**Kick-off: two-arm teleoperation master**

Robot dealers want a hand-moved master with two jointed arms. The operator moves it and a two-armed follower robot copies the motion. Their customers are labs that record demonstrations. We plan 200 a year.

What it must do:
- Match the follower's joints on each arm, from the shoulder out: swing ±167°, lift -4° to 184°, upper-arm twist ±154°, elbow ±117°, forearm twist ±154°, wrist pitch ±91°, wrist roll ±91°. The shoulder follows at 100 rpm, the wrist at 168 rpm.
- Know every angle at switch-on, to 12 bits a turn.
- Reach at least 580 mm from shoulder to hand end. With the arms hanging, be at most 650 mm wide and leave 400 mm clear between the hands.
- Weigh at most 1.53 kg, post included.
- Drag no more than 0.1 N m at any joint.
- Carry a 0.1 kg glove coupling on each hand, on two M4 threads 22 mm apart.
- Take a chance pull of 20 N at the hand, in any direction. Operators will also let go of an arm in any pose, and nothing may break.
- Run on 24 V and at most 1.8 W, with CAN. It must also work from a laptop's USB-C port.
- Show no leads outside that could snag.

What it fits:
- Our stand's clamp grips a post 40 x 14 mm. With the post's foot at bench level, the hanging hands clear the bench by 40 mm.
- It can also be worn, on 25 mm webbing.
- Use is indoors and dry.

Dealers do the repairs. They must be able to change an arm with hand tools, without opening the middle of the device.

We are a small robot-accessory maker. Parts come from outside and two fitters do the assembly. Works cost should stay under 1,100 euros, and tooling for the whole product under 60,000 euros.

## Design

**What a 20 N pull becomes**

I set the links at 287, 239, 48 and 84 mm, which gives a reach of 658 mm. A 20 N pull at the hand is then 20 x 0.658 = 13.2 N m at the shoulder, 20 x 0.371 = 7.4 N m at the elbow and 20 x 0.132 = 2.6 N m at wrist pitch. With an arm held straight out sideways, the hand is 921 mm from the middle of the bar, so the bar sees up to 18.4 N m.

The arms hang 526 mm apart. That leaves 447 mm between the hand blocks and makes the device 583 mm wide.

**No motors**

Powered joints could carry the arm's weight. But the glove coupling alone, 0.1 kg at 635 mm, needs 0.62 N m, and at 100 rpm that is 6.5 W. The supply gives 1.8 W for everything, so all fourteen joints are passive and the operator carries the arms.

Potentiometers would be cheap, but their tracks wear. Instead, each shaft ends in a 6 x 2.5 mm magnet that faces a 12-bit sensor board 2 mm away. No joint turns a full circle, so a single-turn sensor is absolute.

A wave washer presses an acetal washer on the housing's lip. This takes up end play and gives a little drag. With a friction of 0.2, the large joints give 35 N x 0.2 x 11 mm = 0.08 N m. Rubbing seals would add to that, and a dry room doesn't need them.

**Leads through joints that twist**

Slip rings would need six costly units for joints that never make a full turn. I use a hollow 15 mm shaft with a 13 mm bore. The four-wire lead runs down it, leaves by a side window ahead of the magnet, and makes two and a half loose turns round the shaft. Over the shoulder's ±167° the coil moves between radii of 9.3 and 13.5 mm, inside a cup of about 15 mm.

Two thin bearings sit in each twist housing. The two for shoulder swing are milled 6061 aluminium. The other four are moulded in glass-filled nylon and then bored, because a moulded seat isn't accurate enough for a bearing.

**Bending joints as finished cartridges**

The elbow and wrist pieces have hollows and notches from several sides, which suits nylon powder printing. Printed bores can't hold a bearing fit. So each bending joint is built on its turned shaft, with two bearings, a spacer and an aluminium sleeve. The finished cartridge is bonded into its link with 0.3 mm of play for epoxy.

Shoulder lift and elbow use 6801 bearings with 15 mm between centres. The shoulder load is 13.2 / 0.015 = 880 N, against a static rating of 1,040 N. The wrist uses MR148 bearings 9.5 mm apart: 2.6 / 0.0095 = 275 N against 385 N.

**A spine for bending, shells for twist**

The bar could be one aluminium tube. At 40 x 20 x 1.5 mm and 378 mm long it would weigh about 175 g. A folded 1.2 mm sheet spine weighs about 63 g, so the mass limit decides for it.

The spine is a hat section with about 125 mm³ of section modulus at its windows. At the innermost window outside the post socket, the sideways arm gives 17.5 N m, or 140 MPa. The 5052-H32 sheet yields at 193 MPa, but the stress peaks at the windows' edges. If a test pull leaves the spine bent, the windows must shrink.

An open section is poor in torsion. The shoulder housings therefore have ears that bear on ribs in the bar's two plastic shells. Twelve M3 screws beside the seams close the shells into one tube.

The stubs that carry the arms are open at the rear so that the leads can be laid in. That leaves a half tube with a 1.7 mm wall. Treated as free to warp, it sees 3 x 13,200 / (60 x 1.7²) = 228 MPa in shear. That is too much for 6061, which yields at about 160 MPa in shear, so the stubs are 7075, which yields at about 290.

**One pair of shells for four links**

Upper arm and forearm differ by 48 mm. Separate shells would need two more moulds. I make both links from the same 170 mm front and rear shells and put the difference into the neighbouring pieces. One pair of moulds then makes 800 of each shell a year.

The shells are PC-ABS with 1.5 mm walls, tapering from 55 to 30 mm across. Eight tabs across the seams stop the halves from slipping, so a link twists as a closed tube.

**Where the tooling money goes**

Eight pieces get moulds: the two bar shells, the collar, the two arm shells, the shoulder knuckle, the twist housing and the encoder holder. They are large, or needed in hundreds, and need at most one slide each. Thirteen intricate plastic pieces are printed in PA12 and need no tooling. Spine, wrist plate and wrist side are laser-cut sheet. Shafts and sleeves are turned.

**Stops and falling arms**

Shoulder swing stops with a 3 mm steel pin against a lug, and the other twist joints with a tooth against a lug. The elbow and wrist pitch stop where the link's neck meets its fork. Shoulder lift lands on 90 Shore rubber buffers and wrist roll on 50 Shore pads, to soften a fall. The elbow and wrist pitch have no rubber.

**Boards, ports and mounting**

The main board sits in the bar's central boss. Its USB-C and 24 V/CAN sockets face down, clear of the wearer. Each arm is one chain of seven like sensor boards joined by plugged leads.

The post is a 40 x 14 mm aluminium extrusion held by one M5 screw, so it comes off when the device is worn. Webbing then goes round two hollow ribs on the rear shell.

**Build and repair**

The fitters build the joints first, then close each link over them. The bar goes together round the spine, and the arms go on last.

To change an arm, a dealer removes the stub cover (two screws), takes out and unplugs the sensor board behind it (two screws), and undoes four M2 screws at the front. The bar stays closed. The bonded bearings can't be changed singly; a worn bending joint is replaced with its link piece.

**Check against the brief**

- Joint order and ranges: met at nominal sizes, without margin. The stops sit at the follower's limits, so tolerances can cost a fraction of a degree. Each stop must move out by that fraction.
- Following speed: no gearing limits it, but sampling at 168 rpm is to be tested.
- Angles: met; 12 bits is 0.088°, or 1 mm at full reach.
- Reach, width, space between hands: met, at 658, 583 and 447 mm against 580, 650 and 400.
- Mass: missed. Bar 410 g, post 202 g and two arms of 548 g make an estimated 1.71 kg. Links cut to the 580 mm asked would save only about 60 g of the 180 g excess. We must ask the buyer for a limit that covers the device as changed. Leaving out the post, as worn, gives 1.51 kg, which leaves only about 20 g for the changes below.
- Drag: 0.08 N m nominally from the washers by calculation. That leaves 0.02 N m for bearings, leads and the springs' tolerance; to be tested, with softer wave washers if it runs over.
- Glove coupling: met; its threads are 22 mm apart and its 1 N weight is far below the 20 N case.
- 20 N pull: to be tested. The shoulder-swing bearings see about 790 N and the upper-arm twist bearings about 570 N; both ratings must be confirmed. The arm shells are estimated at 51 MPa against a limit of 52. That is too little margin, so their walls must be thickened where the stress peaks, at some cost in mass. On their stops, a link may twist 9° and a shoulder housing turn 8.5°. Unless both spring back undamaged, the seam tabs and the ribs at the ears must be stiffened. A 20 N sideways load that lasts would make the arm shells creep, so the manual must forbid it.
- Letting go: missed from overhead, where I estimate 19 N m at shoulder lift against the 13 N m it is sized for, and the wrist-roll pads bottom. The shoulder buffers need at least 19 / 13 = 1.5 times the travel, and the pads more thickness; both take room and need a drop test from overhead. From level the estimate is 10 to 12 N m; to be tested, as are the bare stops of the other joints. Their blows must be worked out first; where one exceeds the moment of the 20 N pull, that stop needs rubber.
- Power: the two arms take 2 x 0.1 A x 3.3 V = 0.66 W, which leaves 1.1 W for the main board and losses; to be tested.
- CAN and USB-C: the bar has openings for both sockets, but the main board's circuit isn't in the model yet. It must be designed; operation to be tested.
- Hidden leads: met on the arms. The lead to the supply or laptop does hang below the bar. Clips must hold it to the post, or to the webbing when worn.
- Clamp and webbing: met; the post is 40 x 14 mm and the strap slots are 29 mm long for 25 mm webbing. The hands hang 49 mm above the post's foot, where 40 is asked.
- Indoor use: met, with open gaps of 0.5 mm and more between moving links. They won't keep out water or fine dust.
- Arm change: met from shoulder lift outwards. The stub and the shoulder-swing joint stay on the bar, which has to be opened to change them. The buyer must say whether dealers may do that.
- Works cost and tooling: not costed. Passive joints, shared arm shells, printed small pieces and the absence of slip rings serve them.

The model below has none of these changes yet. Before release, shells, buffers, pads and stops must be changed, the main board's circuit designed, the clips added, the bearing ratings confirmed, the open tests passed, works cost and tooling priced and the buyer's answers in.

design.py (build123d, millimetres) builds the pieces and their assembly, and ends with product, the parts list, where each made piece names the folder of its shop programs. Its other words: bodies: what moves as one, the first standing still; joins: how the copies of a body hold; joints: a tree, each at 0 in the pose drawn; stops: copies that meet at the end of a range; cables: drawn only; order: each copy with the way it comes from, and how far; show: about six seconds of the product at work; stands: false if it is held, hung or bolted down; mounted: what a wall, door or bench holds; yearly: how many are made in a year; spec: the ratings, loads, sizes and flows of such a product; tools: tool points with their payload. Part 1 of 3:

FILE: design.py
"""Two-arm teleoperation leader: fourteen passive joints, each read by a 12-bit magnetic encoder."""

import math
from collections import defaultdict
from functools import cache

from build123d import *


# ---------------------------------------------------------------- axes
ARM_X = 263  # each arm's centre line from the post
SHOULDER_Z = 707  # J1 and J2 cross here
UPPER_ARM, FOREARM, WRIST, HAND = 287, 239, 48, 84  # J2 to J4, J4 to J6, J6 to J7, J7 to the tip
SWING, LIFT_IN, LIFT_OUT, TWIST, ELBOW_BEND, WRIST_BEND = 167, 4, 184, 154, 117, 91  # degrees: the follower's ranges, which the leader covers
GAP = 0.5  # between links that move past each other
WALL = 1.5  # the shells' usual wall
DRAFT = 1

# ---------------------------------------------------------------- holes
CLEAR = {2: 2.2, 2.5: 2.8, 3: 3.4, 5: 5.5}
PRINTED_CLEAR = {2: 2.4, 2.5: 3}
COUNTERBORE = {2: 4.2, 2.5: 5.4, 3: 6.4}
PILOT = {2: 1.6, 2.5: 2}  # for thread-forming screws
INSERT_LONG, INSERT_HOLE_DEEP, SEAT = 6, 7.5, 1.5  # SEAT: plastic under a screw's head
SUNK_HEAD = 2.24  # ISO 10642, in diameters

# ---------------------------------------------------------------- encoder
MAGNET_D, MAGNET_T, MAGNET_POCKET = 6, 2.5, 6.1
SENSE = 2  # magnet to board; the chip is 0.9 high
BOARD_R, BOARD_HALF, BOARD_EDGE, BOARD_T = 12.5, 9.5, 10, 1
BOARD_HOLES = [(-6.8, -6.8), (6.8, -6.8)]
BOARD_RESTS = [(-9.2, 2.5), (9.2, 2.5)]
SOCKET_X, SOCKET_MOUTH, SOCKET_HIGH = 3.95, 9.2, 1.5  # the two JST SH sockets
NOTCH_HALF, NOTCH_TOP = 7.2, 14  # beside a board's pocket: the board goes straight in with both plugs on
HARNESS_D, WIRE_D, WIRE_ANGLES = 1.6, 0.55, (135, 225, 45, 315)  # four wires of 30 AWG

# ---------------------------------------------------------------- bending joints, along the axis from the flange's face
BEARINGS = {"6802": (15, 24, 5), "6702": (15, 21, 4), "6801": (12, 21, 5), "MR148": (8, 14, 4)}
FLANGE_T, HINGE_SEAT, SLEEVE_LIP, NOSE_LONG = 3, 3.6, 1.4, 4
SEAT_LONG = {"6801": 20, "MR148": 13.5}  # 13 N m at J2 puts 870 N on each 6801 (C0 1040 N), 2.6 N m at J6 275 N on each MR148 (C0 385 N)
SLEEVE_WALL, SLEEVE_PLAY, LIP_RELIEF, FLOOR_HOLE = 1, 0.3, (2.5, 0.4), 14.6  # the play is for epoxy; the relief, less than the bore and deep, clears the inner ring
METAL_PRESS, PLASTIC_PRESS = 0.02, 0.07  # a seat is so much smaller than its bearing
SHAFT_PRESS, RING_PLAY = 0.005, 0.02  # a bending joint's bearings are pressed on their shaft (k5), and slide into the sleeve with retaining compound
SPACER_PLAY, SPACER_WALL = 0.1, 0.8  # between their inner rings
BORE_STOCK = 0.45  # in a moulded seat, for boring
NOSE_D, HINGE_LIP_D, SHOULDER_STEP = 8, 10, 1.2
DRAG = {8: (8.2, 14, 0.5), 15: (15.2, 24, 1)}  # by shaft: bore, outside, thickness
SHIM = {8: 0.5, 15: 0}  # picked from 0.1 to 0.9 in tenths, so that the wave washer stands within 0.05 of its working height
WAVE = {8: (8.2, 14, 0.15, 0.6), 15: (15.2, 22, 0.25, 0.9)}  # bore, outside, sheet, working height
CLIP = {8: (7.6, 0.8, 1.5, 3.2, 2.4, 1.8, 1.2), 15: (14.3, 1, 2.2, 3.6, 3.4, 3.3, 1.7)}  # DIN 471: groove, thickness, back, lug height and width, gap, holes
GROOVE_PLAY = 0.1
SEAT_END = {bearing: HINGE_SEAT + long for bearing, long in SEAT_LONG.items()}
LIP_END = {bearing: end + SLEEVE_LIP for bearing, end in SEAT_END.items()}
TIP = {bearing: end + NOSE_LONG for bearing, end in LIP_END.items()}
HINGE_BOARD, WRIST_BOARD = TIP["6801"] + SENSE, TIP["MR148"] + SENSE
HINGE_FLANGE_D, HINGE_BOLT_R, HINGE_BOLT_ANGLES = 27, 11.3, (70, 110, 222, 318)  # J2 and J4
HINGE_BORE, DOWEL_D, DOWEL_LONG, DOWEL_AT, DOWEL_HOLE_DEEP = 9.5, 2, 5, (0, -10), 2.3  # the dowel clocks the flange
WRIST_FLANGE_D, WRIST_BOLT_R, WRIST_SPIGOT_D, WRIST_SPIGOT, WRIST_FLAT, WRIST_BORE = 18, 7, 6, 2, 2.2, 4  # J6 and J7; the spigot's flat clocks the flange

# ---------------------------------------------------------------- twist joints, along the axis from the flange's face
TWIST_D, TWIST_BORE, TWIST_SPIGOT, TWIST_FLANGE_T, TWIST_FLANGE_D, TWIST_BOLT_R = 15, 13, 2, 2.5, 28, 11
TWIST_PIN_D, TWIST_PIN_R, PIN_LONG, PIN_TAIL, TWIST_LOBE_R = 3, 16, 10, 4.4, 3.5  # J1's stop pin, in the flange's lobe
TWIST_SEAT, TWIST_SEAT_END, TWIST_LIP_END, TWIST_BODY, TWIST_TIP, TWIST_NOSE_D = 6, 30, 32, 45, 49.5, 9
WINDOW_D, WINDOW_AT, TWIST_BORE_END = 6.5, 40, 43.5  # where the harness leaves the shaft
COIL_R, COIL_TURNS, COIL_PITCH = 11, 2.5, 1.8  # it winds in to R 9.3 and out to R 13.5 over J1's range
SWING_LUG_IN, SWING_LUG_OUT, SWING_LUG_HALF = 14.3, 17.8, 10  # J1's stop: radii, half angle
TOOTH_IN, TOOTH_OUT, TOOTH_HALF = 15.5, 24.2, 11  # J3's and J5's stop, likewise
TWIST_BOARD = TWIST_TIP + SENSE
HOLDER_R, HOLDER_FLOOR, HOLDER_EAR_R, HOLDER_SLOT_R = 15, 45.5, 19, 12.9
RING_D, RING_HIGH, SEAM = 55, 5.5, 0.6  # the seam ring that shows is the twist housing's rim
RING_TOP = TWIST_FLANGE_T + GAP
RING_BOTTOM = RING_TOP + RING_HIGH
WING_T = 2.5  # what the arm's shells clamp
HOOK, HOOK_ROOT, HOOK_TIP = 1.2, 1.6, 1.4  # the inward flange at the top of the arm's shells: it wedges in a machined groove and carries the bending

# ---------------------------------------------------------------- bar, about the shoulder axis
BAR_HALF, BAR_HIGH, BAR_DEEP, BAR_EDGE_R, BAR_END_LEAN = 170, 59, 48, 9, 4
BOSS_FLAT, BOSS_FOOT, BOSS_FRONT = 57, 104, 37  # half widths
LOBE_LOW, LOBE_FLAT, LOBE_FOOT, LOBE_R = 58, 38, 79, 25
GRILLE_Z, GRILLE_COUNT = -7.5, 24
GRILLE_RINGS = [(30, 2.6), (26.5, 2.4), (23, 2.2), (19.5, 2), (16, 1.8), (12.5, 1.6)]  # radius, hole
BAR_BOSSES = [(45, 25, 0), (45, -47.5, 145), (112, 25, 0), (112, -25, 180), (152, 25, 0), (152, -25, 180)]  # x, z, and the way to the wall in degrees from upright
BAR_SCREWS = [(x * side, z) for side in (-1, 1) for x, z, _ in BAR_BOSSES]  # along the seams, so that the shells twist as one tube
BAR_SEAT, BAR_BOSS_D, BAR_WELL_D, BAR_NECK_D = 14, 7, 9, 5.6  # their heads lie behind the spine's brim, on necks that pass it
STRAP_X, STRAP_SLOT, STRAP_RIB, STRAP_RIB_WALL = 98, (29, 4), (12, 50, 6), 2  # 25 mm webbing goes round a hollow rib: wide, long, high
LIP_HIGH, LIP_IN, LIP_OUT, REBATE = 0.8, WALL, 0.85, 0.75  # the seams' lip, from the skin
COLLAR_IN, COLLAR_LONG, COLLAR_PLAY, COLLAR_EDGE_R = 162, 37, 0.25, 6
COLLAR_NOSE, COLLAR_TAPER = 17, 5  # its outer end draws in: length, degrees
SPINE_HALF, SPINE_HIGH, SPINE_Y, SPINE_T, SPINE_DEEP, SPINE_BRIM = 189, 33, 18, 1.2, 10.2, 21.5
SPINE_WINDOWS, SPINE_WINDOW_D = [0, *(x * side for side in (-1, 1) for x in (44, 70, STRAP_X, 130))], 18
FOOT_HOLES, FOOT_TAP, PAD_D, PAD_AT = [(y, z) for y in (-10, 10) for z in (11, 27)], 7.5, 8, 19  # J1 housing's foot
FOOT_POCKETS, FOOT_POCKET = [(-10.5, PAD_AT), (10.5, PAD_AT)], (9, 6)  # to lighten
EAR_T, EAR_WIDE, EAR_TIP, EAR_ROOT_R, HOUSING_D = 3.5, 8, 27, 8.5, 27
EAR_RIB_T, EAR_RIB_FROM, EAR_PLAY = 2.5, 22, 0.1  # the shells' ribs that take J1's torque from the ears
FRAME_FROM, SADDLE_FROM, SADDLE_PLAY = 14.5, 12, 0.2  # they run on across the front shell, and straddle the spine in the rear one
WELL_RIB_T, WELL_RIB_AT = 2, 4.3  # ribs to each side of the wells that hand that torque to the post socket
BAR_ROOT_R = 0.8  # round the roots of the front shell's frames and bosses
POST_WIDE, POST_DEEP, POST_WALL, POST_Y, POST_TOP = 40, 14, 1, -0.5, -7
POST_GROOVE_X, POST_GROOVE_MOUTH, POST_GROOVE_FLOOR, POST_GROOVE_DEEP = 10, 9, 6, 2
POST_SCREW_Z, POST_SCREW_LONG, POST_NUT, PLUG_T, PLUG_LONG = -35, 12, (12, 6, 14), 3, 8
SOCKET_DEEP, SOCKET_WALL, SOCKET_PLAY, SOCKET_BOLTS = 49, 2, 0.2, [(x, z) for z in (-9, 9) for x in (-27, 27)]
SOCKET_BAND = (2.4, 8)  # thick, high
MAIN_WIDE, MAIN_HIGH, MAIN_T, MAIN_Y, MAIN_Z = 64, 52, 1.6, -21, -29.5  # main board
MAIN_HOLES = [(x, z) for x in (-27, 27) for z in (-21, 21)]
USB_X, CAN_X, ARM_PLUG_Z, PORT_HIGH = -12, 10, 11, 3.6
CAN_PEG_D, CAN_PEGS = 3, [(CAN_X + x, 4.6 - MAIN_HIGH / 2) for x in (-2.35, 2.35)]  # Micro-Fit 43650-0400
USB_PORT, CAN_PORT = (13, 7, 1.65), (15, 9.6, 4.2)  # for a USB-C plug, and a latched Micro-Fit 3.0 plug of four poles: wide, deep, middle above the board
CHEST_WIDE, CHEST_HIGH, CHEST_R, CHEST_T, CHEST_HOLE = 90, 42, 12, 8, 8

# ---------------------------------------------------------------- shoulder, about the crossing of J1 and J2
STUB_D, STUB_END_D, STUB_IN, STUB_OUT, STUB_TAPER, STUB_EDGE_R = 40, 38.4, 67, 15.3, 22, 3.5
STUB_ROOT_D, STUB_STEP = 38, 62  # it draws in where it enters the collar
STUB_ROOM, STUB_ROOM_R, STUB_ROOM_FILLET, STUB_POCKET, RECESS_LEAD = (61.5, 24.5), 18.3, 4, (16, 3.5), 0.4
STUB_SCREWS = [(22.3, -6.5), (22.3, 6.5)]
END_POCKET, END_POCKET_R = (8, 4), 13.5  # to lighten the stub's end
FORK_R, J2_FLANGE, J2_REAR = 18.5, -12.5, 20
BUFFER_T, BUFFER_BACK, BUFFER_IN, BUFFER_OUT, BUFFER_R, OVERRUN = 8, 19.3, 11, 19.4, 3, 15.8  # J2's rubber stops; the cover stands back for their stroke
POD_R, POD_REAR, POD_SLOPE, POD_EDGE_R, COVER_WALL = 15.3, 25.5, (26, 52), 3, 1.3  # the cover's bulge over J2's encoder
HEAD_R, HEAD_TOP, HEAD_CORNER_R, NECK_HALF, NECK_TOP, NECK_ROOT = 14.5, 18, 9, 10, -14, -36
NECK_DIMPLES, NECK_DIMPLE = [(-4, -19.8), (4, -19.8)], (3, 0.5)
BELL_DIMPLE_Z, BELL_DIMPLE_ANGLE, BELL_DIMPLE = -51, 55, (7, 0.5)  # degrees from the front; radius of its ball, depth
KNUCKLE_LOW, NECK = 79, -22
KNUCKLE_ROWS = [(-KNUCKLE_LOW, 27.5, 27.5, 2), (-75, 27.8, 27.8, 2), (-68, 28.2, 28.2, 2), (-59, 28.3, 28.3, 2), (-50, 27.1, 28, 2), (-41, 20.9, 27, 2.2),
                (-33, 13.7, 24.2, 2.55), (-26, 10.8, 18.9, 3), (NECK, 10.4, 14, 3.5)]  # z, half width, half depth, fullness
TONGUE_FRONT, TONGUE_WALL, TONGUE_ROOM, NECK_ROOM_TOP, NECK_NOTCH = J2_FLANGE + HINGE_SEAT, 1.8, (15.4, 14), -11, -15.5
FLOOR_R, FLOOR_PLAY, FLOOR_SCREW_R, FLOOR_BOSS = 25.65, 0.25, 20, -51
FLOOR_RIB, FLOOR_BOX_T = (3, 13), 1  # thick, high; the walls between the wells
KEY_ANGLES, KEY_IN, KEY_TIP, KEY_WIDE, KEY_LONG, FORK_HALF = (90, 180, 270), 23.2, 1.3, 2, 6, 12  # ribs in the bell that wedge in the floor and take J3's torque

# ---------------------------------------------------------------- arm shells, from their top
ARM_LONG = 170
ARM_ROWS = [(0, 27.5), (-12, 27.1), (-28, 26), (-62, 22.5), (-98, 19), (-132, 16.5), (-156, 15.4), (-ARM_LONG, 15.1)]  # z, radius
ARM_TOP_SCREWS, ARM_MID_SCREW, STEM_SCREWS = [(-19, -9), (19, -9)], (0, -90), (10, 32)
ARM_BOSS_D, ARM_WELL_D = 5.4, 8
ARM_TABS = (-40, -85, -108, -125)  # tabs across the seams, so that the shells twist as one tube
TAB_WIDE, TAB_T, TAB_REACH, TAB_LEAD, TAB_ROOT_R = 8, 1.6, 3, 0.5, 0.3
TAB_RIB_T, TAB_PLAY, TAB_TIP_PLAY = 2, 0.1, 0.4
CROSS_SLOT_Z, CROSS_SLOT, MARK_Z, MARK_D = -22, (12, 3), -6.5, 2.5
SIDE_SLOT_AT, SIDE_SLOT, SIDE_SLOT_LEAN = (17.8, -67.5), (17, 4), 6
SLOT_SHIFT, SLOT_LANDS = 0.8, {-1: 8.9, 1: 13.2}  # a slot is two pockets that overlap, from the front (-1) and from inside (1); their floors blunt its lips
STEM_D, STEM_TOP_D, STEM_LONG, STEM_WALL = 25, 27.8, 38, 1.3
CONE_TIP, CONE_LONG, CONE_GAP = 6.4, 1.4, 0.2  # the stem's screws draw two cones of the rear shell into it, which leaves no play
CUFF_PLAY, CUFF_RUN_OUT = 0.3, (36.5, -102)  # round the stem the shells' wall is thicker; diameter and z where that has run out
BARREL_R, BARREL_SIDE_R, SHIELD_Y, SHIELD_BACK = 15.2, 14.2, 13.4, 12.6

# ---------------------------------------------------------------- elbow, about J4
ELBOW_HEAD = UPPER_ARM - KNUCKLE_LOW - GAP - RING_HIGH - ARM_LONG  # J4 to the shells' end
ELBOW_HALF, ELBOW_LEDGE, ELBOW_SHIELD, ELBOW_NECK = 14.5, 8, 15, 15.1  # the neck meets the fork's floor at both stops
ELBOW_HEAD_ROWS = [(-16, 15.1, 15, 4), (-4, 15.1, 15, 4), (8, 15.1, 15, 3.8), (16, 15.1, 15, 3.1), (24, 15.1, ELBOW_NECK, 2.4), (ELBOW_HEAD, 15.1, ELBOW_NECK, 2)]
ELBOW_LOW, ELBOW_R, ELBOW_DOME = 42.5, 28.4, 1.5
SCOOP = [(30, -34), (22, -28), (17.6, -18), (16, -5), (15.6, 8), (15.4, 32)]  # y, z
FACE_TOP, FACE_BACK, FACE_LOW, FACE_SCREWS = -4, 1.5, -24.5, [(-19.5, -14), (0, -21)]
ELBOW_CHEEK_LOW, ELBOW_CHEEK_SCREWS = -35, [(-7.5, -29), (7.5, -29)]
ELBOW_BOSS, FACE_BOSS = 6, (5.6, 13.5)  # the cheek screws' bosses, open right through: long; the face's boss in the cheek: across, foot
J4_FLANGE = ELBOW_HALF + HINGE_SEAT

# ---------------------------------------------------------------- wrist, about J6
WRIST_HEAD = FOREARM - ELBOW_LOW - GAP - RING_HIGH - ARM_LONG  # J6 to the shells' end
WRIST_HALF, WRIST_LEDGE, WRIST_SHIELD, WRIST_NECK = 13.5, 0, 10, 15.1  # the neck meets the fork's floor at both stops
WRIST_HEAD_ROWS = [(-16, 14.2, 15, 4.5), (-7, 14.2, 15, 4.5), (2, 14.2, 15, 4.5), (9, 14.4, 15, 3.8), (15, 14.8, WRIST_NECK, 2.7), (WRIST_HEAD, 15.1, WRIST_NECK, 2)]
LINK_DEEP = 16.5  # half
SHIELD_SWEEP = round(math.hypot(SHIELD_Y, WRIST_SHIELD) + GAP, 1)  # the fork's floor is hollowed for the shield's tip
LINK_ROWS = [(-66, 16.5, LINK_DEEP, 3.6), (-50, 16.5, LINK_DEEP, 3.4), (-34, 16.9, LINK_DEEP, 2.9), (-20, 17.2, LINK_DEEP, 3), (-7, 17.4, LINK_DEEP, 3.8), (7, 17.5, LINK_DEEP, 4), (21, 17.2, LINK_DEEP, 4)]
CHEEK_HALF, CHEEK_TOP, LINK_LAND, LINK_END_R = 13.5, 19.5, -12, 16
SIDE_T, SIDE_CORNERS = 3, [(11, -38, 4), (14, 1, 30), (9.5, CHEEK_TOP - 0.1, 8)]  # the aluminium cheek that carries the hand: y, z, radius
SIDE_SCREWS = [(-7, -21.5), (7, -21.5), (0, -33)]
LINK_DIMPLES, LINK_DIMPLE = [(-8, -24), (8, -24)], (3.2, 15.2)  # across, floor
WRIST_CHEEK_LOW, WRIST_CHEEK_SCREWS = -28, [(-5.5, -23.5), (5.5, -23.5)]
CAP_Y, CAP_TOP, CAP_SCREW_Z = 13, -23, -29
LINK_BOSS_END = 6.5  # from the link's middle: the bosses for the cheek and the cap, open right through
RELIEF_TOP, RELIEF_X, RELIEF_Y = -32, 12, 11

# ---------------------------------------------------------------- hand, about J7
PLATE_T, PLATE_BEND_R, PLATE_LOW, PLATE_HALF, PLATE_EAR_R, PLATE_BACK = 2, 2, 27.35, 22.5, 13, 16
STOP_PAD, STOP_PAD_X = (8, 11, 8), 16.5  # J7's rubber stops, on which the link's sides land
PLATE_SLOT_R, PLATE_SLOT_ANGLE, PLATE_SLOT = 18, 38, (10, 3.5)
PLATE_SCREWS, PLATE_WINDOW = [(x, y) for x in (-14, 14) for y in (-7, 7)], (21, 22, 3)
TOP_HALF, TOP_DEEP, TOP_T = 23.3, 19, 3
WEB_OUT, WEB_IN, WEB_DEEP, WEB_R, WEB_T = 2.5, 23, 15, 15, 1.2
BLOCK_OUT, BLOCK_TOP, BLOCK_LOW, BLOCK_DEEP, BLOCK_EDGE_R = 39.5, -38, -81, 13, 5
EYE_AT, EYE_D, LOOP_Z, LOOP = (11.5, -59.5), 8, -61, (17, 2.5)
GLOVE_PITCH, GLOVE_INSERT_LONG, GLOVE_BOSS, POWDER_D = 22, 8, (9, 10), 10  # two M4 for the glove's coupling

# Each joint's frame in its link: z runs from the flange to the encoder, y towards the sockets' mouths.
J2 = Plane((0, J2_FLANGE, 0), x_dir=(1, 0, 0), z_dir=(0, 1, 0)).location
J3 = Plane((0, 0, TWIST_FLANGE_T - KNUCKLE_LOW), x_dir=(1, 0, 0), z_dir=(0, 0, -1)).location
J4 = Plane((J4_FLANGE, 0, 0), x_dir=(0, -1, 0), z_dir=(-1, 0, 0)).location
J5 = Plane((0, 0, TWIST_FLANGE_T - ELBOW_LOW), x_dir=(1, 0, 0), z_dir=(0, 0, -1)).location
J6 = Plane((WRIST_HALF + GAP, 0, 0), x_dir=(0, -1, 0), z_dir=(-1, 0, 0)).location
J7 = Plane((0, -LINK_DEEP - GAP, -WRIST), x_dir=(-1, 0, 0), z_dir=(0, 1, 0)).location
J4_SHAFT = J4 * Rot(0, 0, 90)  # its screws lie within the cheek
ALONG_X = Plane.YZ.location  # spots are (y, z)
ALONG_Y = Plane.XZ.location  # spots are (x, z); heights count towards the front
HERE = Location()
ADD, CUT, KEEP = Mode.ADD, Mode.SUBTRACT, Mode.INTERSECT
UP = (Align.CENTER, Align.CENTER, Align.MIN)
FAR = 250


def polar(radius, degrees):
    return radius * math.cos(math.radians(degrees)), radius * math.sin(math.radians(degrees))


HINGE_BOLTS = [polar(HINGE_BOLT_R, a) for a in HINGE_BOLT_ANGLES]
WRIST_BOLTS = [polar(WRIST_BOLT_R, 90 * k) for k in range(4)]
TWIST_BOLTS = [polar(TWIST_BOLT_R, 45 + 90 * k) for k in range(4)]
FLOOR_SCREWS = [polar(FLOOR_SCREW_R, 45 + 90 * k) for k in range(4)]
TWIST_PIN = (-TWIST_PIN_R, 0)
END_POCKETS = [polar(END_POCKET_R, a) for a in (-90, 0, 90)]
HOLDER_EARS = [(0, -HOLDER_EAR_R), (0, HOLDER_EAR_R)]
SH_PINS = [(k - 1.5, 0) for k in range(4)]
COLLAR_INSIDE = BAR_DEEP / 2 + COLLAR_PLAY


# ================================================================ features
def rounds(d, z0, z1, spots=((0, 0),), mode=ADD, on=HERE, top=None):
    """Bosses or holes from z0 to z1 in a frame; with top, the diameter at z1."""
    with Locations(*[on * Pos(x, y, z0) for x, y in spots]):
        if top:
            Cone(d / 2, top / 2, z1 - z0, align=UP, mode=mode)
        else:
            Cylinder(d / 2, z1 - z0, align=UP, mode=mode)


def slab(x=(-FAR, FAR), y=(-FAR, FAR), z=(-FAR, FAR), mode=ADD, on=HERE):
    """A block between limits."""
    with Locations(on * Pos(sum(x) / 2, sum(y) / 2, sum(z) / 2)):
        Box(abs(x[1] - x[0]), abs(y[1] - y[0]), abs(z[1] - z[0]), mode=mode)


def drafted(d, height):
    return d + 2 * height * math.tan(math.radians(DRAFT))


def sector(inner, outer, middle, half):
    """Part of a ring: half an angle to each side of the middle."""
    with BuildSketch() as ring:
        Circle(outer)
        Circle(inner, mode=CUT)
        Polygon((0, 0), *[polar(2 * outer, middle + half * k / 2) for k in range(-2, 3)], align=None, mode=KEEP)
    return ring.sketch


def sections(rows, wall=0):
    """Superellipses (z, half width, half depth, fullness) for a loft; with wall, those of the room inside."""
    faces = []
    for k, (z, *sizes, n) in enumerate(rows):
        below, above = rows[max(k - 1, 0)], rows[min(k + 1, len(rows) - 1)]
        a, b = (size - wall * math.hypot(1, (above[i] - below[i]) / (above[0] - below[0])) for i, size in enumerate(sizes, 1))
        ways = [polar(1, 90 + 15 * step) for step in range(24)]
        points = [Vector(x, y) / (abs(x / a) ** n + abs(y / b) ** n) ** (1 / n) + Vector(0, 0, z) for x, y in ways]
        faces.append(Face(Wire([Edge.make_spline(points, periodic=True, parameters=list(range(25)))])))
    return faces


def turned(outline):
    """A solid of revolution about z through (diameter, z) corners."""
    with BuildPart() as solid:
        with BuildSketch(Plane.XZ):
            Polygon(*[(d / 2, z) for d, z in outline], align=None)
        revolve(axis=Axis.Z)
    return solid.part


def countersink(d, depth):
    """For an ISO 10642 screw, down from z = 0."""
    head = SUNK_HEAD * d
    return turned([(0, 0), (head, 0), (CLEAR[d], (CLEAR[d] - head) / 2), (CLEAR[d], -depth), (0, -depth)])


def clip_face(shaft, lip_end):
    """Where the circlip lies: behind the drag washer, the shim and the wave washer."""
    return lip_end + DRAG[shaft][2] + SHIM[shaft] + WAVE[shaft][3]


def groove(shaft, lip_end):
    """The circlip's groove: diameter, start, end."""
    return CLIP[shaft][0], clip_face(shaft, lip_end) - GROOVE_PLAY, clip_face(shaft, lip_end) + CLIP[shaft][1]


def board_outline(play=0):
    with BuildSketch() as outline:
        Circle(BOARD_R + play)
        with Locations((0, BOARD_EDGE + play)):
            Rectangle(2 * (BOARD_HALF + play), 3 * BOARD_R, align=(Align.CENTER, Align.MAX), mode=KEEP)
    return outline.sketch


def seat_wall(bearing, mouth, floor, press=PLASTIC_PRESS, stock=0):
    """The (diameter, z) corners of a bearings' seat, from its floor to its chamfered mouth; with stock, as it is moulded."""
    outside = BEARINGS[bearing][1]
    seat = outside - press - stock
    return [(seat - stock, floor), (seat, mouth + 0.4 + (press + stock) / 2), (outside + 0.8, mouth)]


def sleeve_d(bearing):
    return BEARINGS[bearing][1] + 2 * SLEEVE_WALL


def hinge_seat(frame, bearing, draft=0):
    """In a link's tongue: the pocket that the bearings' sleeve is bonded in, and behind its floor the pocket that centres the encoder board.."""
    d, floor, board = sleeve_d(bearing) + SLEEVE_PLAY, LIP_END[bearing], TIP[bearing] + SENSE
    mouth = d + 2 * (floor - HINGE_SEAT) * math.tan(math.radians(draft))
    add(frame * turned([(0, floor), (d, floor), (mouth, HINGE_SEAT + 0.3), (mouth + 0.6, HINGE_SEAT), (mouth + 0.6, HINGE_SEAT - 1), (0, HINGE_SEAT - 1)]), mode=CUT)
    rounds(FLOOR_HOLE, floor, floor + WALL, mode=CUT, on=frame)
    extrude(frame * Pos(0, 0, floor + WALL) * board_outline(0.15), amount=20, taper=-DRAFT / 2, mode=CUT)
    rounds(4.4, floor + WALL, board, BOARD_HOLES, on=frame, top=4.2)
    rounds(2.6, floor + WALL, board, BOARD_RESTS, on=frame, top=2.4)
    rounds(PILOT[2], floor, board, BOARD_HOLES, CUT, frame)


def plug_notch(frame, bearing):
    """Open from the board's pocket to its mouth and to the link's hollow.."""
    slab((-NOTCH_HALF, NOTCH_HALF), (BOARD_EDGE, NOTCH_TOP), (LIP_END[bearing] + WALL, FAR), CUT, frame)


def spigot_outline(play=0):
    """The wrist shaft's spigot, with its flat."""
    with BuildSketch() as outline:
        Circle(WRIST_SPIGOT_D / 2 + play)
        with Locations((0, -WRIST_FLAT - play)):
            Rectangle(FAR, FAR, align=(Align.CENTER, Align.MIN), mode=KEEP)
    return outline.sketch


def twist_flange():
    """A disc drawn out to a lobe, which clocks the shaft."""
    lean = math.degrees(math.acos((TWIST_FLANGE_D / 2 - TWIST_LOBE_R) / TWIST_PIN_R))
    (x0, y0), (x1, y1) = polar(TWIST_FLANGE_D / 2, 180 - lean), polar(TWIST_LOBE_R, 180 - lean)
    with BuildSketch() as flange:
        with BuildLine():
            ThreePointArc((x0, -y0), (TWIST_FLANGE_D / 2, 0), (x0, y0))
            Line((x0, y0), (x1 - TWIST_PIN_R, y1))
            ThreePointArc((x1 - TWIST_PIN_R, y1), (-TWIST_PIN_R - TWIST_LOBE_R, 0), (x1 - TWIST_PIN_R, -y1))
            Line((x1 - TWIST_PIN_R, -y1), (x0, -y0))
        make_face()
    return flange.sketch


def flange_outline(more):
    with BuildSketch() as outline:
        add(twist_flange())
        offset(amount=more)
    return outline.sketch


def twist_mount(frame):
    """In a knuckle's floor: the twist shaft's recess, pilot and inserts, and the tooth that stops the joint.."""
    extrude(frame * Pos(0, 0, -1.8) * flange_outline(1.8), amount=TWIST_FLANGE_T + 1.8)
    extrude(frame * Pos(0, 0, -1) * sector(TWIST_BOLT_R, TOOTH_OUT + 0.8, 0, TOOTH_HALF + 6), amount=TWIST_FLANGE_T + 1)
    extrude(frame * Pos(0, 0, TWIST_FLANGE_T) * sector(TOOTH_IN, TOOTH_OUT, 0, TOOTH_HALF), amount=TWIST_SEAT - GAP - TWIST_FLANGE_T)
    rounds(TWIST_D + 4, -INSERT_HOLE_DEEP, 0, on=frame)
    rounds(7.5, -INSERT_HOLE_DEEP, 0, TWIST_BOLTS, on=frame)
    extrude(frame * flange_outline(0.25), amount=TWIST_FLANGE_T, mode=CUT)
    rounds(TWIST_D + 0.2, -INSERT_HOLE_DEEP, 0, mode=CUT, on=frame)
    rounds(4, -INSERT_HOLE_DEEP, 0, TWIST_BOLTS, CUT, frame)


def inside_corners(part):
    """The sharp edges at which two faces of a part form a hollow corner."""
    faces = defaultdict(list)
    for face in part.faces():
        for edge in face.edges():
            faces[edge].append((face.normal_at(edge @ 0.5), edge % 0.5))
    return ShapeList(edge for edge, sides in faces.items() if len(sides) == 2 and sides[0][0].cross(sides[1][0]).dot(sides[0][1]) < -0.3)


def spokes(thick, inner, outer):
    """Four ribs in line with a twist flange's screws."""
    with BuildSketch() as ribs:
        with PolarLocations((inner + outer) / 2, 4, 45):
            Rectangle(outer - inner, thick)
    return ribs.sketch


# ================================================================ bar
@cache
def bar_body(side, inset=0, past=0):
    """The front (-1) or rear (1) half of the bar as a solid, inset from its skin."""
    end, top = BAR_HALF + 20, BAR_HIGH / 2
    with BuildPart() as half:
        with BuildSketch(Plane.XZ) as face:
            Polygon((-end, top), (-end, -top), (-LOBE_FOOT, -top), (-LOBE_FLAT, -LOBE_LOW), (LOBE_FLAT, -LOBE_LOW), (LOBE_FOOT, -top), (end, -top), (end, top), align=None)
            fillet(face.vertices().filter_by_position(Axis.X, -LOBE_FOOT, LOBE_FOOT), LOBE_R)
            if inset:
                offset(amount=-inset)
        extrude(amount=-side * (BOSS_FRONT + 1 if side < 0 else BAR_DEEP / 2 - inset), taper=DRAFT)
        if side < 0:
            with BuildSketch() as plan:
                front = -BAR_DEEP / 2
                Polygon((-FAR, 9), (-FAR, front), (-BOSS_FOOT, front), (-BOSS_FLAT, -BOSS_FRONT), (BOSS_FLAT, -BOSS_FRONT), (BOSS_FOOT, front), (FAR, front), (FAR, 9), align=None)
                fillet(plan.vertices().filter_by_position(Axis.X, -BOSS_FOOT, BOSS_FOOT), LOBE_R)
                if inset:
                    offset(amount=-inset)
            extrude(amount=FAR, both=True, mode=KEEP)
        skin = half.faces().filter_by(lambda f: side * f.normal_at().Y > 0.5)
        rim = [e for f in skin for e in f.edges() if sum(e in g.edges() for g in skin) == 1 and abs(e.center().X) < end - 5]
        fillet(rim, BAR_EDGE_R - inset)
        with BuildSketch():  # the ends lean inside the collars
            Trapezoid(2 * (BAR_HALF + past), 2 * BOSS_FRONT, 90 - BAR_END_LEAN, rotation=90 - 90 * side, align=(Align.CENTER, Align.MIN))
        extrude(amount=FAR, both=True, mode=KEEP)
    return half.part


def bar_band(outer, inner):
    """A strip along the bar's seam, between two insets."""
    rim = lambda inset: bar_body(1, inset).faces().sort_by(Axis.Y)[0]
    return rim(outer) - rim(inner)


def post_notch(side):
    """The opening for the post, in the floor of one half."""
    reach = POST_DEEP / 2 + side * POST_Y + 0.3
    half = POST_WIDE / 2 + 0.3
    return Face(Wire.make_polygon([(x, y, -LOBE_LOW - 1) for x, y in ((-half - 0.8, -side * 2), (half + 0.8, -side * 2), (half, side * reach), (-half, side * reach))]))


def ports():
    """Under the boss, clear of the wearer: the openings for USB-C and for 24 V with CAN.."""
    with BuildSketch(Plane.XY.offset(PORT_HIGH - LOBE_LOW)) as openings:
        for x, (wide, deep, above) in ((USB_X, USB_PORT), (CAN_X, CAN_PORT)):
            with Locations((x, MAIN_Y - MAIN_T - above)):
                RectangleRounded(wide, deep, 2)
    return openings.sketch


def strap_ribs(inset=0):
    """On the rear shell: the two ribs that the straps pull on, as solids.."""
    wide, long, high = STRAP_RIB
    foot = BAR_DEEP / 2 - 4 - inset
    with BuildPart() as ribs:
        with BuildSketch(Plane.XZ.offset(-foot)):
            with Locations((-STRAP_X, 0), (STRAP_X, 0)):
                RectangleRounded(wide - 2 * inset, long - 2 * inset, 4 - inset)
        extrude(amount=-high - 4, taper=DRAFT)
        fillet(ribs.edges().group_by(Axis.Y)[-1], 3 - inset)
    return ribs.part


EAR_RIB_X, EAR_RIB_Y = ARM_X - STUB_IN - TWIST_LIP_END + EAR_T / 2, EAR_WIDE / 2 + EAR_PLAY


def bar_ribs(side, at, thick, start, gap=0):
    """Two ribs across one shell, to each side of the middle, from a depth to its wall."""
    with BuildPart() as ribs:
        with BuildSketch(Plane.XZ.offset(-side * start)):
            with GridLocations(2 * at, 0, 2, 1):
                Rectangle(thick, 2 * LOBE_LOW)
            if gap:
                Rectangle(2 * FAR, gap, mode=CUT)
        extrude(amount=-side * BAR_DEEP / 2, taper=-DRAFT / 2)
        add(bar_body(side, WALL / 2), mode=KEEP)
    return ribs.part


def ear_ribs():
    """Under the collars: the rear shell's ribs that bear on the J1 housings' ears, and its saddles on the spine.."""
    return [bar_ribs(1, EAR_RIB_X, EAR_RIB_T, start, gap) for start, gap in ((EAR_RIB_Y, 2 * EAR_RIB_FROM), (SADDLE_FROM, SPINE_HIGH + 2 * SADDLE_PLAY))]


def ear_frames():
    """Opposite them: the front shell's frames, which bear on the ears and keep its ends square.."""
    with BuildPart() as frames:
        add(bar_ribs(-1, EAR_RIB_X, EAR_RIB_T, EAR_RIB_Y))
        with BuildSketch(Plane.XZ.offset(EAR_RIB_Y)):
            Rectangle(2 * FAR, 2 * EAR_RIB_FROM)
        extrude(amount=FRAME_FROM - EAR_RIB_Y, taper=DRAFT / 2, mode=CUT)
        fillet(inside_corners(frames.part), BAR_ROOT_R)
    return frames.part


def bar_bosses(side, d, start=0):
    """A boss at each of the bar's screws, from a depth to the shell's wall, and joined to its top or floor.."""
    with BuildPart() as bosses:
        with BuildSketch(Plane.XZ.offset(-side * start)):
            with Locations(*[Pos(end * x, z) * Rot(0, 0, -end * way) for end in (-1, 1) for x, z, way in BAR_BOSSES]):
                SlotCenterPoint((0, d), (0, 0), d)
        extrude(amount=-side * BOSS_FRONT, taper=-DRAFT / 2)
        add(bar_body(side, WALL / 2), mode=KEEP)
    return bosses.part


@cache
def make_bar_front():
    with BuildPart() as shell:
        add(bar_body(-1))
        add(bar_body(-1, WALL, 1), mode=CUT)
        with BuildPart():  # bosses for the inserts
            add(bar_bosses(-1, BAR_BOSS_D))
            rounds(4, 0, BOSS_FRONT, BAR_SCREWS, CUT, ALONG_Y, top=3.3)
        add(ear_frames())
        fillet(inside_corners(shell.part).filter_by(lambda e: abs((e @ 0.5).Y + EAR_RIB_Y) > 0.01), BAR_ROOT_R)
        extrude(bar_band(LIP_OUT, LIP_IN), amount=LIP_HIGH, dir=(0, 1, 0))
        extrude(post_notch(-1), amount=5, dir=(0, 0, 1), mode=CUT)
        holes = [(d, x, GRILLE_Z + z) for ring, (radius, d) in enumerate(GRILLE_RINGS) for x, z in (polar(radius, (k + ring / 2) * 360 / GRILLE_COUNT) for k in range(GRILLE_COUNT))]
        for _, d in GRILLE_RINGS:
            rounds(d, BOSS_FRONT - 6, BOSS_FRONT + 1, [(x, z) for size, x, z in holes if size == d], CUT, ALONG_Y)
        extrude(ports(), amount=-PORT_HIGH, mode=CUT)
    return shell.part


@cache
def make_bar_rear():
    back, spine = BAR_DEEP / 2, SPINE_Y + SPINE_T
    with BuildPart() as shell:
        add(bar_body(1))
        add(strap_ribs())
        add(bar_body(1, WALL, 1), mode=CUT)
        add(strap_ribs(STRAP_RIB_WALL), mode=CUT)
        add([bar_bosses(1, BAR_NECK_D), bar_bosses(1, BAR_WELL_D, BAR_SEAT - SEAT)])
        extrude(bar_band(REBATE, WALL + 0.15), amount=LIP_HIGH + 0.2, dir=(0, 1, 0), mode=CUT)
        for way in (-1, 1):  # ribs from the top to the floor, to each side of the spine's wells
            add(bar_ribs(1, SOCKET_BOLTS[-1][0] + way * WELL_RIB_AT, WELL_RIB_T, spine + 0.3))
        rounds(drafted(BAR_WELL_D, back - spine), -back + WALL / 2, -spine, SOCKET_BOLTS[2:], on=ALONG_Y, top=BAR_WELL_D)
        for spots, seat in ((BAR_SCREWS, BAR_SEAT), (SOCKET_BOLTS[2:], spine + SEAT)):  # wells for the screws
            rounds(drafted(COUNTERBORE[3], back - seat + SEAT), -back, -seat, spots, CUT, ALONG_Y, top=COUNTERBORE[3])
        rounds(CLEAR[3], -back, -spine, SOCKET_BOLTS[2:], CUT, ALONG_Y)
        rounds(drafted(CLEAR[3], BAR_SEAT / 2), -BAR_SEAT, 0, BAR_SCREWS, CUT, ALONG_Y, top=CLEAR[3])
        add(ear_ribs())
        extrude(post_notch(1), amount=5, dir=(0, 0, 1), mode=CUT)
        rounds(11, -back, -back + WALL, [(0, POST_SCREW_Z)], CUT, ALONG_Y)
        with BuildSketch(Plane.XZ.offset(-back)):
            with GridLocations(2 * STRAP_X, 0, 2, 1):
                with GridLocations(STRAP_RIB[0] + STRAP_SLOT[1] + 1, 0, 2, 1):
                    SlotOverall(*STRAP_SLOT, rotation=90)
        extrude(amount=WALL, mode=CUT)
    return shell.part


def collar_body(inset):
    with BuildPart() as body:
        with BuildSketch():
            RectangleRounded(BAR_HIGH + 2 * (COLLAR_PLAY + WALL - inset), 2 * (COLLAR_INSIDE + WALL - inset), BAR_EDGE_R + COLLAR_PLAY + WALL - inset)
        extrude(amount=COLLAR_LONG - COLLAR_NOSE, taper=DRAFT / 2)
        extrude(body.faces().sort_by(Axis.Z)[-1], amount=COLLAR_NOSE - inset, taper=COLLAR_TAPER)
        fillet(body.edges().group_by(Axis.Z)[-1], COLLAR_EDGE_R - inset)
    return body.part


COLLAR_SCREW = ARM_X - STUB_IN - PAD_AT - COLLAR_IN  # from the collar's mouth
COLLAR_SEAT = COLLAR_INSIDE - COLLAR_SCREW * math.tan(math.radians(DRAFT / 2))
PAD_TOP = round(COLLAR_SEAT - 0.03, 2)


@cache
def make_collar(drilled=True):
    with BuildPart() as collar:
        add(collar_body(0))
        add(collar_body(WALL), mode=CUT)
        rounds(STUB_D + 3 * GAP, 0, COLLAR_LONG, mode=CUT)
        if drilled:
            rounds(CLEAR[3], -FAR, 0, [(0, COLLAR_SCREW)], CUT, ALONG_Y)
    return collar.part


def j1_frame(side):
    return Pos(side * ARM_X, 0, 0) * stub_end(side)


def spine_holes():
    """Diameter, x and z of each hole in the spine's web."""
    holes = [(SPINE_WINDOW_D, x, 0) for x in SPINE_WINDOWS] + [(CLEAR[3], x, z) for x, z in SOCKET_BOLTS]
    for side in (-1, 1):
        holes += [(CLEAR[3], side * (ARM_X - STUB_IN - at), z) for z, at in FOOT_HOLES] + [(PAD_D + 0.3, side * (ARM_X - STUB_IN - PAD_AT), 0)]
    return holes


@cache
def make_spine():
    """Ties the two J1 housings to the post socket.."""
    back, leg = SPINE_Y + SPINE_T, SPINE_HIGH / 2
    front = back - SPINE_DEEP
    with BuildPart() as spine:
        with BuildSketch(Plane.YZ) as section:
            half = [(back, leg), (front + SPINE_T, leg), (front + SPINE_T, SPINE_BRIM), (front, SPINE_BRIM), (front, leg - SPINE_T), (SPINE_Y, leg - SPINE_T)]
            Polygon(*half, *[(y, -z) for y, z in half[::-1]], align=None)
            for radius, corners in ((SPINE_T, (half[1], half[5])), (2 * SPINE_T, (half[0], half[4]))):
                fillet(section.vertices().filter_by(lambda v: any(math.dist((v.X, abs(v.Y)), corner) < 0.01 for corner in corners)), radius)
        extrude(amount=SPINE_HALF, both=True)
        with BuildSketch(Plane.XZ.offset(-back)):
            for d, x, z in spine_holes():
                with Locations((x, z)):
                    Circle(d / 2)
        extrude(amount=SPINE_T, mode=CUT)
    return spine.part


def housing_outline():
    """The J1 housing along its axis: a ring on a foot."""
    with BuildSketch() as outline:
        Circle(HOUSING_D / 2)
        Rectangle(SPINE_Y, HOUSING_D, align=(Align.MIN, Align.CENTER))
    return outline.sketch


def housing_ears():
    """The plate at its inner end: its ears carry the encoder holder, and reach between the shells' ribs."""
    with BuildSketch() as outline:
        add(housing_outline())
        RectangleRounded(EAR_WIDE, 2 * EAR_TIP, 1)
        fillet(outline.vertices().filter_by(lambda v: abs(abs(v.X) - EAR_WIDE / 2) < 0.01 and abs(v.Y) < HOUSING_D / 2 + 0.01), EAR_ROOT_R)
    return outline.sketch


def swing_lug():
    return sector(SWING_LUG_IN, SWING_LUG_OUT, 0, SWING_LUG_HALF)


PIN_SEATS = [polar(TWIST_PIN_R, way * (180 - SWING)) for way in (-1, 1)]  # where the stop pin lies at the ends of J1's range


def housing_lip(bearing):
    return BEARINGS[bearing][1] - 3.5


@cache
def make_shoulder_housing():
    """J1's bearing block, in the joint's frame.."""
    with BuildPart() as housing:
        extrude(Pos(0, 0, TWIST_SEAT) * housing_outline(), amount=TWIST_LIP_END - TWIST_SEAT)
        extrude(Pos(0, 0, TWIST_LIP_END - EAR_T) * housing_ears(), amount=EAR_T)
        extrude(Pos(0, 0, RING_TOP) * swing_lug(), amount=TWIST_SEAT - RING_TOP)
        rounds(TWIST_PIN_D, RING_TOP, TWIST_SEAT, PIN_SEATS, CUT)
        rounds(PAD_D, SPINE_Y, PAD_TOP, [(0, PAD_AT)], on=ALONG_X)  # pilots in the spine and carries the collar
        add(turned([(0, TWIST_SEAT_END), *seat_wall("6802", TWIST_SEAT, TWIST_SEAT_END, METAL_PRESS), (0, TWIST_SEAT)]), mode=CUT)
        rounds(housing_lip("6802"), TWIST_SEAT_END, TWIST_LIP_END, mode=CUT)
        rounds(2, TWIST_LIP_END - EAR_T, TWIST_LIP_END, HOLDER_EARS, CUT)
        rounds(3, SPINE_Y - FOOT_TAP, SPINE_Y, FOOT_HOLES, CUT, ALONG_X)
        rounds(FOOT_POCKET[0], SPINE_Y - FOOT_POCKET[1], SPINE_Y, FOOT_POCKETS, CUT, ALONG_X)
        rounds(3, PAD_TOP - FOOT_TAP, PAD_TOP, [(0, PAD_AT)], CUT, ALONG_X)
    return housing.part


def post_outline(inset=0):
    """The post's extruded section, with two grooves along its front."""
    with BuildSketch() as outline:
        Rectangle(POST_WIDE, POST_DEEP)
        for x in (-POST_GROOVE_X, POST_GROOVE_X):
            mouth, floor = -POST_DEEP / 2, POST_GROOVE_DEEP - POST_DEEP / 2
            Polygon((x + POST_GROOVE_MOUTH / 2, mouth), (x + POST_GROOVE_FLOOR / 2, floor), (x - POST_GROOVE_FLOOR / 2, floor), (x - POST_GROOVE_MOUTH / 2, mouth), align=None, mode=CUT)
        fillet(outline.vertices(), 1.8)
        if inset:
            offset(amount=-inset)
    return outline.sketch


POST_LONG = SHOULDER_Z + POST_TOP - PLUG_T
POST_HOLE = SHOULDER_Z + POST_SCREW_Z - PLUG_T


@cache
def make_post():
    with BuildPart() as post:
        extrude(post_outline() - post_outline(POST_WALL), amount=POST_LONG)
        rounds(CLEAR[5], -POST_DEEP, 0, [(0, POST_HOLE)], CUT, ALONG_Y)
    return post.part


@cache
def make_post_plug():
    with BuildPart() as plug:
        extrude(post_outline(), amount=PLUG_T)
        with BuildPart(mode=KEEP) as foot:
            Box(POST_WIDE + 0.2, POST_DEEP + 0.2, 3 * PLUG_T, align=UP)
            fillet(foot.edges().group_by(Axis.Z)[0], PLUG_T - 0.5)
        extrude(Pos(0, 0, PLUG_T) * post_outline(POST_WALL + 0.1), amount=PLUG_LONG)
        slab((-POST_WIDE / 2 + 2.6, POST_WIDE / 2 - 2.6), (POST_GROOVE_DEEP + 2.6 - POST_DEEP / 2, POST_DEEP / 2 - 2.6), (WALL, FAR), CUT)
    return plug.part


SOCKET_HALF, SOCKET_HALF_DEEP = POST_WIDE / 2 + SOCKET_PLAY + SOCKET_WALL, POST_DEEP / 2 + SOCKET_PLAY + SOCKET_WALL
SOCKET_Y = POST_Y - SOCKET_PLAY  # the screw draws the post's rear wall on to the socket
POST_NUT_FACE = POST_Y + POST_DEEP / 2 - POST_WALL
POST_SCREW_SEAT = POST_NUT_FACE - POST_NUT[1] + POST_SCREW_LONG


@cache
def make_post_nut():
    """Lies inside the post's rear wall.."""
    wide, thick, high = POST_NUT
    with BuildPart() as nut:
        Box(wide, high, thick, align=UP)
        rounds(5, 0, thick, mode=CUT)
    return nut.part

@cache
def make_post_socket():
    """Takes the post, bolts to the spine and carries the main board.."""
    low, front, rear, top = POST_TOP - SOCKET_DEEP, SOCKET_Y - SOCKET_HALF_DEEP, SOCKET_Y + SOCKET_HALF_DEEP, SPINE_HIGH / 2 - 3
    studs = [(x, MAIN_Z + z) for x, z in MAIN_HOLES]
    with BuildPart() as socket:
        with BuildSketch(Plane.XY.offset(low)):
            with Locations((0, SOCKET_Y)):
                RectangleRounded(2 * SOCKET_HALF, 2 * SOCKET_HALF_DEEP, 3)
        extrude(amount=SOCKET_DEEP + SOCKET_WALL)
        with BuildSketch(Plane.XY.offset(low)):  # a band round the mouth
            with Locations((0, SOCKET_Y)):
                RectangleRounded(2 * (SOCKET_HALF + SOCKET_BAND[0]), 2 * (SOCKET_HALF_DEEP + SOCKET_BAND[0]), 3)
        extrude(amount=SOCKET_BAND[1])
        for side in (-1, 1):
            with BuildSketch(Plane.YZ.offset(side * SOCKET_HALF)) as gusset:  # it reaches into the spine
                Polygon((front + 3, -top), (rear - 6, -top - 22), (rear, -top - 14), (rear, -top), (SPINE_Y, -top), (SPINE_Y, top), (SPINE_Y - 8, top), (front + 3, POST_TOP + SOCKET_WALL), align=None)
                fillet(gusset.vertices().sort_by_distance((rear, -top, 0))[0], 3)
            extrude(amount=3, both=True)
            slab((side * (SOCKET_HALF - 1), side * 31), (SPINE_Y - 2.5, SPINE_Y), (-top, top))
        for x, z in SOCKET_BOLTS:
            with BuildSketch(Plane.XY.offset(z)):  # a rib from each bolt's boss to the gusset
                corners = [(SOCKET_HALF - 1, SPINE_Y), (SOCKET_HALF - 1, 0 if z < 0 else SPINE_Y - 8), (abs(x) + 1.5, SPINE_Y - 8), (abs(x) + 1.5, SPINE_Y)]
                Polygon(*[(math.copysign(u, x), v) for u, v in corners][::1 if x > 0 else -1], align=None)
            extrude(amount=3, both=True)
        for x, z in studs:
            slab((math.copysign(SOCKET_HALF - 1.5, x), x), (MAIN_Y + 3, front + 6), (z - 1.5, z + 1.5))
        rounds(7.5, -SPINE_Y, 8 - SPINE_Y, SOCKET_BOLTS, on=ALONG_Y)
        rounds(5.6, -front - 6, -MAIN_Y, studs, on=ALONG_Y)
        rounds(12, -POST_SCREW_SEAT, 0, [(0, POST_SCREW_Z)], on=ALONG_Y)
        with BuildSketch(Plane.XY.offset(low)):
            with Locations((0, SOCKET_Y)):
                RectangleRounded(POST_WIDE + 2 * SOCKET_PLAY, POST_DEEP + 2 * SOCKET_PLAY, 1.5)
        extrude(amount=SOCKET_DEEP, mode=CUT)
        chamfer(socket.faces().sort_by(Axis.Z)[0].inner_wires()[0].edges(), 0.6)
        rounds(8, -SPINE_Y, -MAIN_Y, [(x, z) for x in (-12, 12) for z in (-25, -41)], CUT, ALONG_Y)  # to lighten
        rounds(4, -SPINE_Y, 8 - SPINE_Y, SOCKET_BOLTS, CUT, ALONG_Y)
        rounds(PILOT[2.5], -front - 6, -MAIN_Y, studs, CUT, ALONG_Y)
        rounds(CLEAR[5], -POST_SCREW_SEAT, 0, [(0, POST_SCREW_Z)], CUT, ALONG_Y)
    return socket.part


@cache
def make_chest_pad():
    with BuildPart() as pad:
        with BuildSketch():
            RectangleRounded(CHEST_WIDE, CHEST_HIGH, CHEST_R)
        extrude(amount=CHEST_T)
        rounds(CHEST_HOLE, 0, CHEST_T, SOCKET_BOLTS[2:], CUT)  # for the key
    return pad.part


@cache
def make_main_board():
    with BuildPart() as board:
        with BuildSketch():
            RectangleRounded(MAIN_WIDE, MAIN_HIGH, 3)
        extrude(amount=MAIN_T)
        rounds(2.7, 0, MAIN_T, MAIN_HOLES, CUT)
        rounds(CAN_PEG_D, 0, MAIN_T, CAN_PEGS, CUT)
    return board.part


# ================================================================ shoulder
def stub_body(inset=0):
    """The right stub's outer shape."""
    with BuildPart() as body:
        with BuildSketch() as profile:
            Polygon((-STUB_IN, 0), (STUB_OUT - inset, 0), (STUB_OUT - inset, STUB_END_D / 2 - inset), (-STUB_TAPER, STUB_D / 2 - inset), (-STUB_STEP, STUB_D / 2 - inset),
                    (-STUB_IN, STUB_ROOT_D / 2 - inset), align=None)
            fillet(profile.vertices().group_by(Axis.X)[-1].sort_by(Axis.Y)[-1], STUB_EDGE_R - inset)
        revolve(axis=Axis.X)
    return Rot(90, 0, 0) * body.part


def buffer_face(z):
    """How far J2's buffers lie inward of its axis, towards the bar: the knuckle's neck meets them flat at both stops."""
    return (NECK_HALF + abs(z) * math.sin(math.radians(LIFT_IN))) / math.cos(math.radians(LIFT_IN))


def buffer_corners():
    """The upper buffer's outline in x and z, with each corner's radius; its bevel clears the knuckle's crown."""
    bevel = FORK_R * math.sqrt(2)
    low = round(bevel - buffer_face(bevel - NECK_HALF), 1)
    return [(-buffer_face(BUFFER_OUT), BUFFER_OUT, 0), (-BUFFER_BACK, BUFFER_OUT, 0), (-BUFFER_BACK, BUFFER_IN, BUFFER_R), (round(BUFFER_IN - bevel, 1), BUFFER_IN, 0), (-buffer_face(low), low, 0)]


def fork_outline():
    """The room that the shoulder knuckle swings in, with a seat for each buffer, in x and z."""
    with BuildSketch() as outline:
        Circle(FORK_R)
        Rectangle(STUB_D, 2 * STUB_D, align=(Align.MIN, Align.CENTER))
        with Locations(*[(-BUFFER_BACK, way * (BUFFER_IN + STUB_D / 2)) for way in (-1, 1)]):
            RectangleRounded(STUB_D, STUB_D, BUFFER_R, align=(Align.MIN, Align.CENTER))
    return outline.sketch


def cover_fork(more=0):
    """The same room in the stub's cover."""
    with BuildSketch() as outline:
        Circle(FORK_R + GAP + more)
        with Locations((-OVERRUN - more, 0)):
            Rectangle(2 * STUB_D, 2 * STUB_D, align=(Align.MIN, Align.CENTER))
    return outline.sketch


STUB_CHEEK = TONGUE_FRONT - GAP


def stub_end(side):
    """J1's frame in a stub."""
    return Plane((-side * STUB_IN, 0, 0), x_dir=(0, 1, 0), z_dir=(-side, 0, 0)).location


@cache
def make_right_stub():
    end = stub_end(1)
    with BuildPart() as stub:
        add(stub_body())
        slab(x=(-STUB_STEP, FAR), y=(0, FAR), mode=CUT)  # open at the rear
        extrude(ALONG_Y * Pos(0, 0, -STUB_CHEEK) * fork_outline(), amount=-STUB_D, mode=CUT)
        with BuildSketch() as room:
            with Locations((-STUB_ROOM[0], 0)):
                Rectangle(STUB_ROOM[0] - STUB_ROOM[1], STUB_ROOM_R, align=(Align.MIN, Align.MIN))
            fillet(room.vertices().group_by(Axis.Y)[-1], STUB_ROOM_FILLET)
        revolve(axis=Axis.X, mode=CUT)
        recess, mouth = HINGE_FLANGE_D + 0.1, STUB_CHEEK - J2_FLANGE
        add(J2 * turned([(0, 0), (recess, 0), (recess, mouth - RECESS_LEAD), (recess + 2 * RECESS_LEAD, mouth), (0, mouth)]), mode=CUT)
        rounds(DOWEL_D + 0.05, -DOWEL_HOLE_DEEP, 0, [DOWEL_AT], CUT, J2)
        rounds(STUB_POCKET[0], -STUB_POCKET[1], 0, mode=CUT, on=J2)
        rounds(CLEAR[2], -STUB_D, 0, HINGE_BOLTS, CUT, J2)
        rounds(COUNTERBORE[2], -STUB_D, -2, HINGE_BOLTS, CUT, J2)
        rounds(2, 0, 5, [(-x, z) for x, z in STUB_SCREWS], CUT, ALONG_Y)
        through = STUB_ROOM[0] - STUB_IN - 1
        rounds(TWIST_D + 0.1, through, 0, mode=CUT, on=end)
        rounds(3, through, 0, TWIST_BOLTS, CUT, end)
        rounds(END_POCKET[0], -END_POCKET[1], 0, END_POCKETS, CUT, end)
        rounds(TWIST_PIN_D + 0.1, -PIN_TAIL - 0.1, 0, [TWIST_PIN], CUT, end)
    return stub.part


@cache
def make_left_stub():
    with BuildPart() as stub:
        add(mirror(make_right_stub(), Plane.YZ, mode=Mode.PRIVATE))
    return stub.part


@cache
def make_buffer():
    """J2's stop, of 90 Shore A: it gives 3 mm when an arm is dropped.."""
    corners = buffer_corners()
    with BuildPart() as buffer:
        with BuildSketch() as outline:
            Polygon(*[(x, z) for x, z, _ in corners], align=None)
            fillet(outline.vertices().sort_by_distance((-BUFFER_BACK, BUFFER_IN, 0))[0], BUFFER_R)
        extrude(amount=BUFFER_T)
    return buffer.part


def cover_body(inset=0):
    """The stub's shape with the bulge over J2's encoder, which slopes back into it.."""
    rear, (high, low) = POD_REAR - inset, POD_SLOPE
    with BuildPart() as body:
        with BuildSketch():
            Polygon((-low + 2 * inset, 0), (STUB_D, 0), (STUB_D, rear), (-high + inset / 4, rear), (-low + 2 * inset, POD_R - 3), align=None)
        extrude(amount=STUB_D, both=True)
        with BuildSketch(Plane.XZ):
            SlotCenterPoint((-low / 2, 0), (0, 0), 2 * (POD_R - inset - 0.1))
        extrude(amount=-FAR, mode=KEEP)
        top = body.faces().filter_by(lambda f: f.normal_at().Y > 0.5)
        fillet([e for f in top for e in f.edges() if sum(e in g.edges() for g in top) == 1 and e.center().X > 5 - low], POD_EDGE_R - inset)
        add(stub_body(inset))
    return body.part


@cache
def make_stub_cover():
    """The stub's rear half and J2's rear cheek."""
    screws = [(-x, z) for x, z in STUB_SCREWS]
    with BuildPart() as cover:
        add(cover_body())
        with BuildPart(mode=CUT):
            add(cover_body(COVER_WALL))
            extrude(ALONG_Y * cover_fork(COVER_WALL), amount=-J2_REAR - GAP, mode=CUT)
            rounds(6.4, -FAR, 0, screws, CUT, ALONG_Y)
        slab(x=(-STUB_STEP + 0.2, FAR), y=(0, FAR), mode=KEEP)
        extrude(ALONG_Y * cover_fork(), amount=-J2_REAR - GAP, mode=CUT)
        rounds(CLEAR[2], -FAR, 0, screws, CUT, ALONG_Y)
        rounds(COUNTERBORE[2], -FAR, -SEAT, screws, CUT, ALONG_Y)
    return cover.part


def tongue_outline(inset=0):
    """The shoulder knuckle's tongue, in x and z."""
    with BuildSketch() as outline:
        Polygon((-HEAD_R, FAR), (-HEAD_R, -5), (-NECK_HALF, NECK_TOP), (-NECK_HALF, NECK_ROOT), (NECK_HALF, NECK_ROOT), (NECK_HALF, NECK_TOP), (HEAD_R, -5), (HEAD_R, FAR), align=None)
        with BuildSketch(mode=KEEP):
            Circle(HEAD_TOP)
            Rectangle(FAR, FAR, align=(Align.CENTER, Align.MAX))
        fillet(outline.vertices().filter_by_position(Axis.Y, NECK, HEAD_TOP), HEAD_CORNER_R)
        if inset:
            offset(amount=-inset)
    return outline.sketch


TONGUE_TUBE = sleeve_d("6801") + SLEEVE_PLAY + 2 * TONGUE_WALL
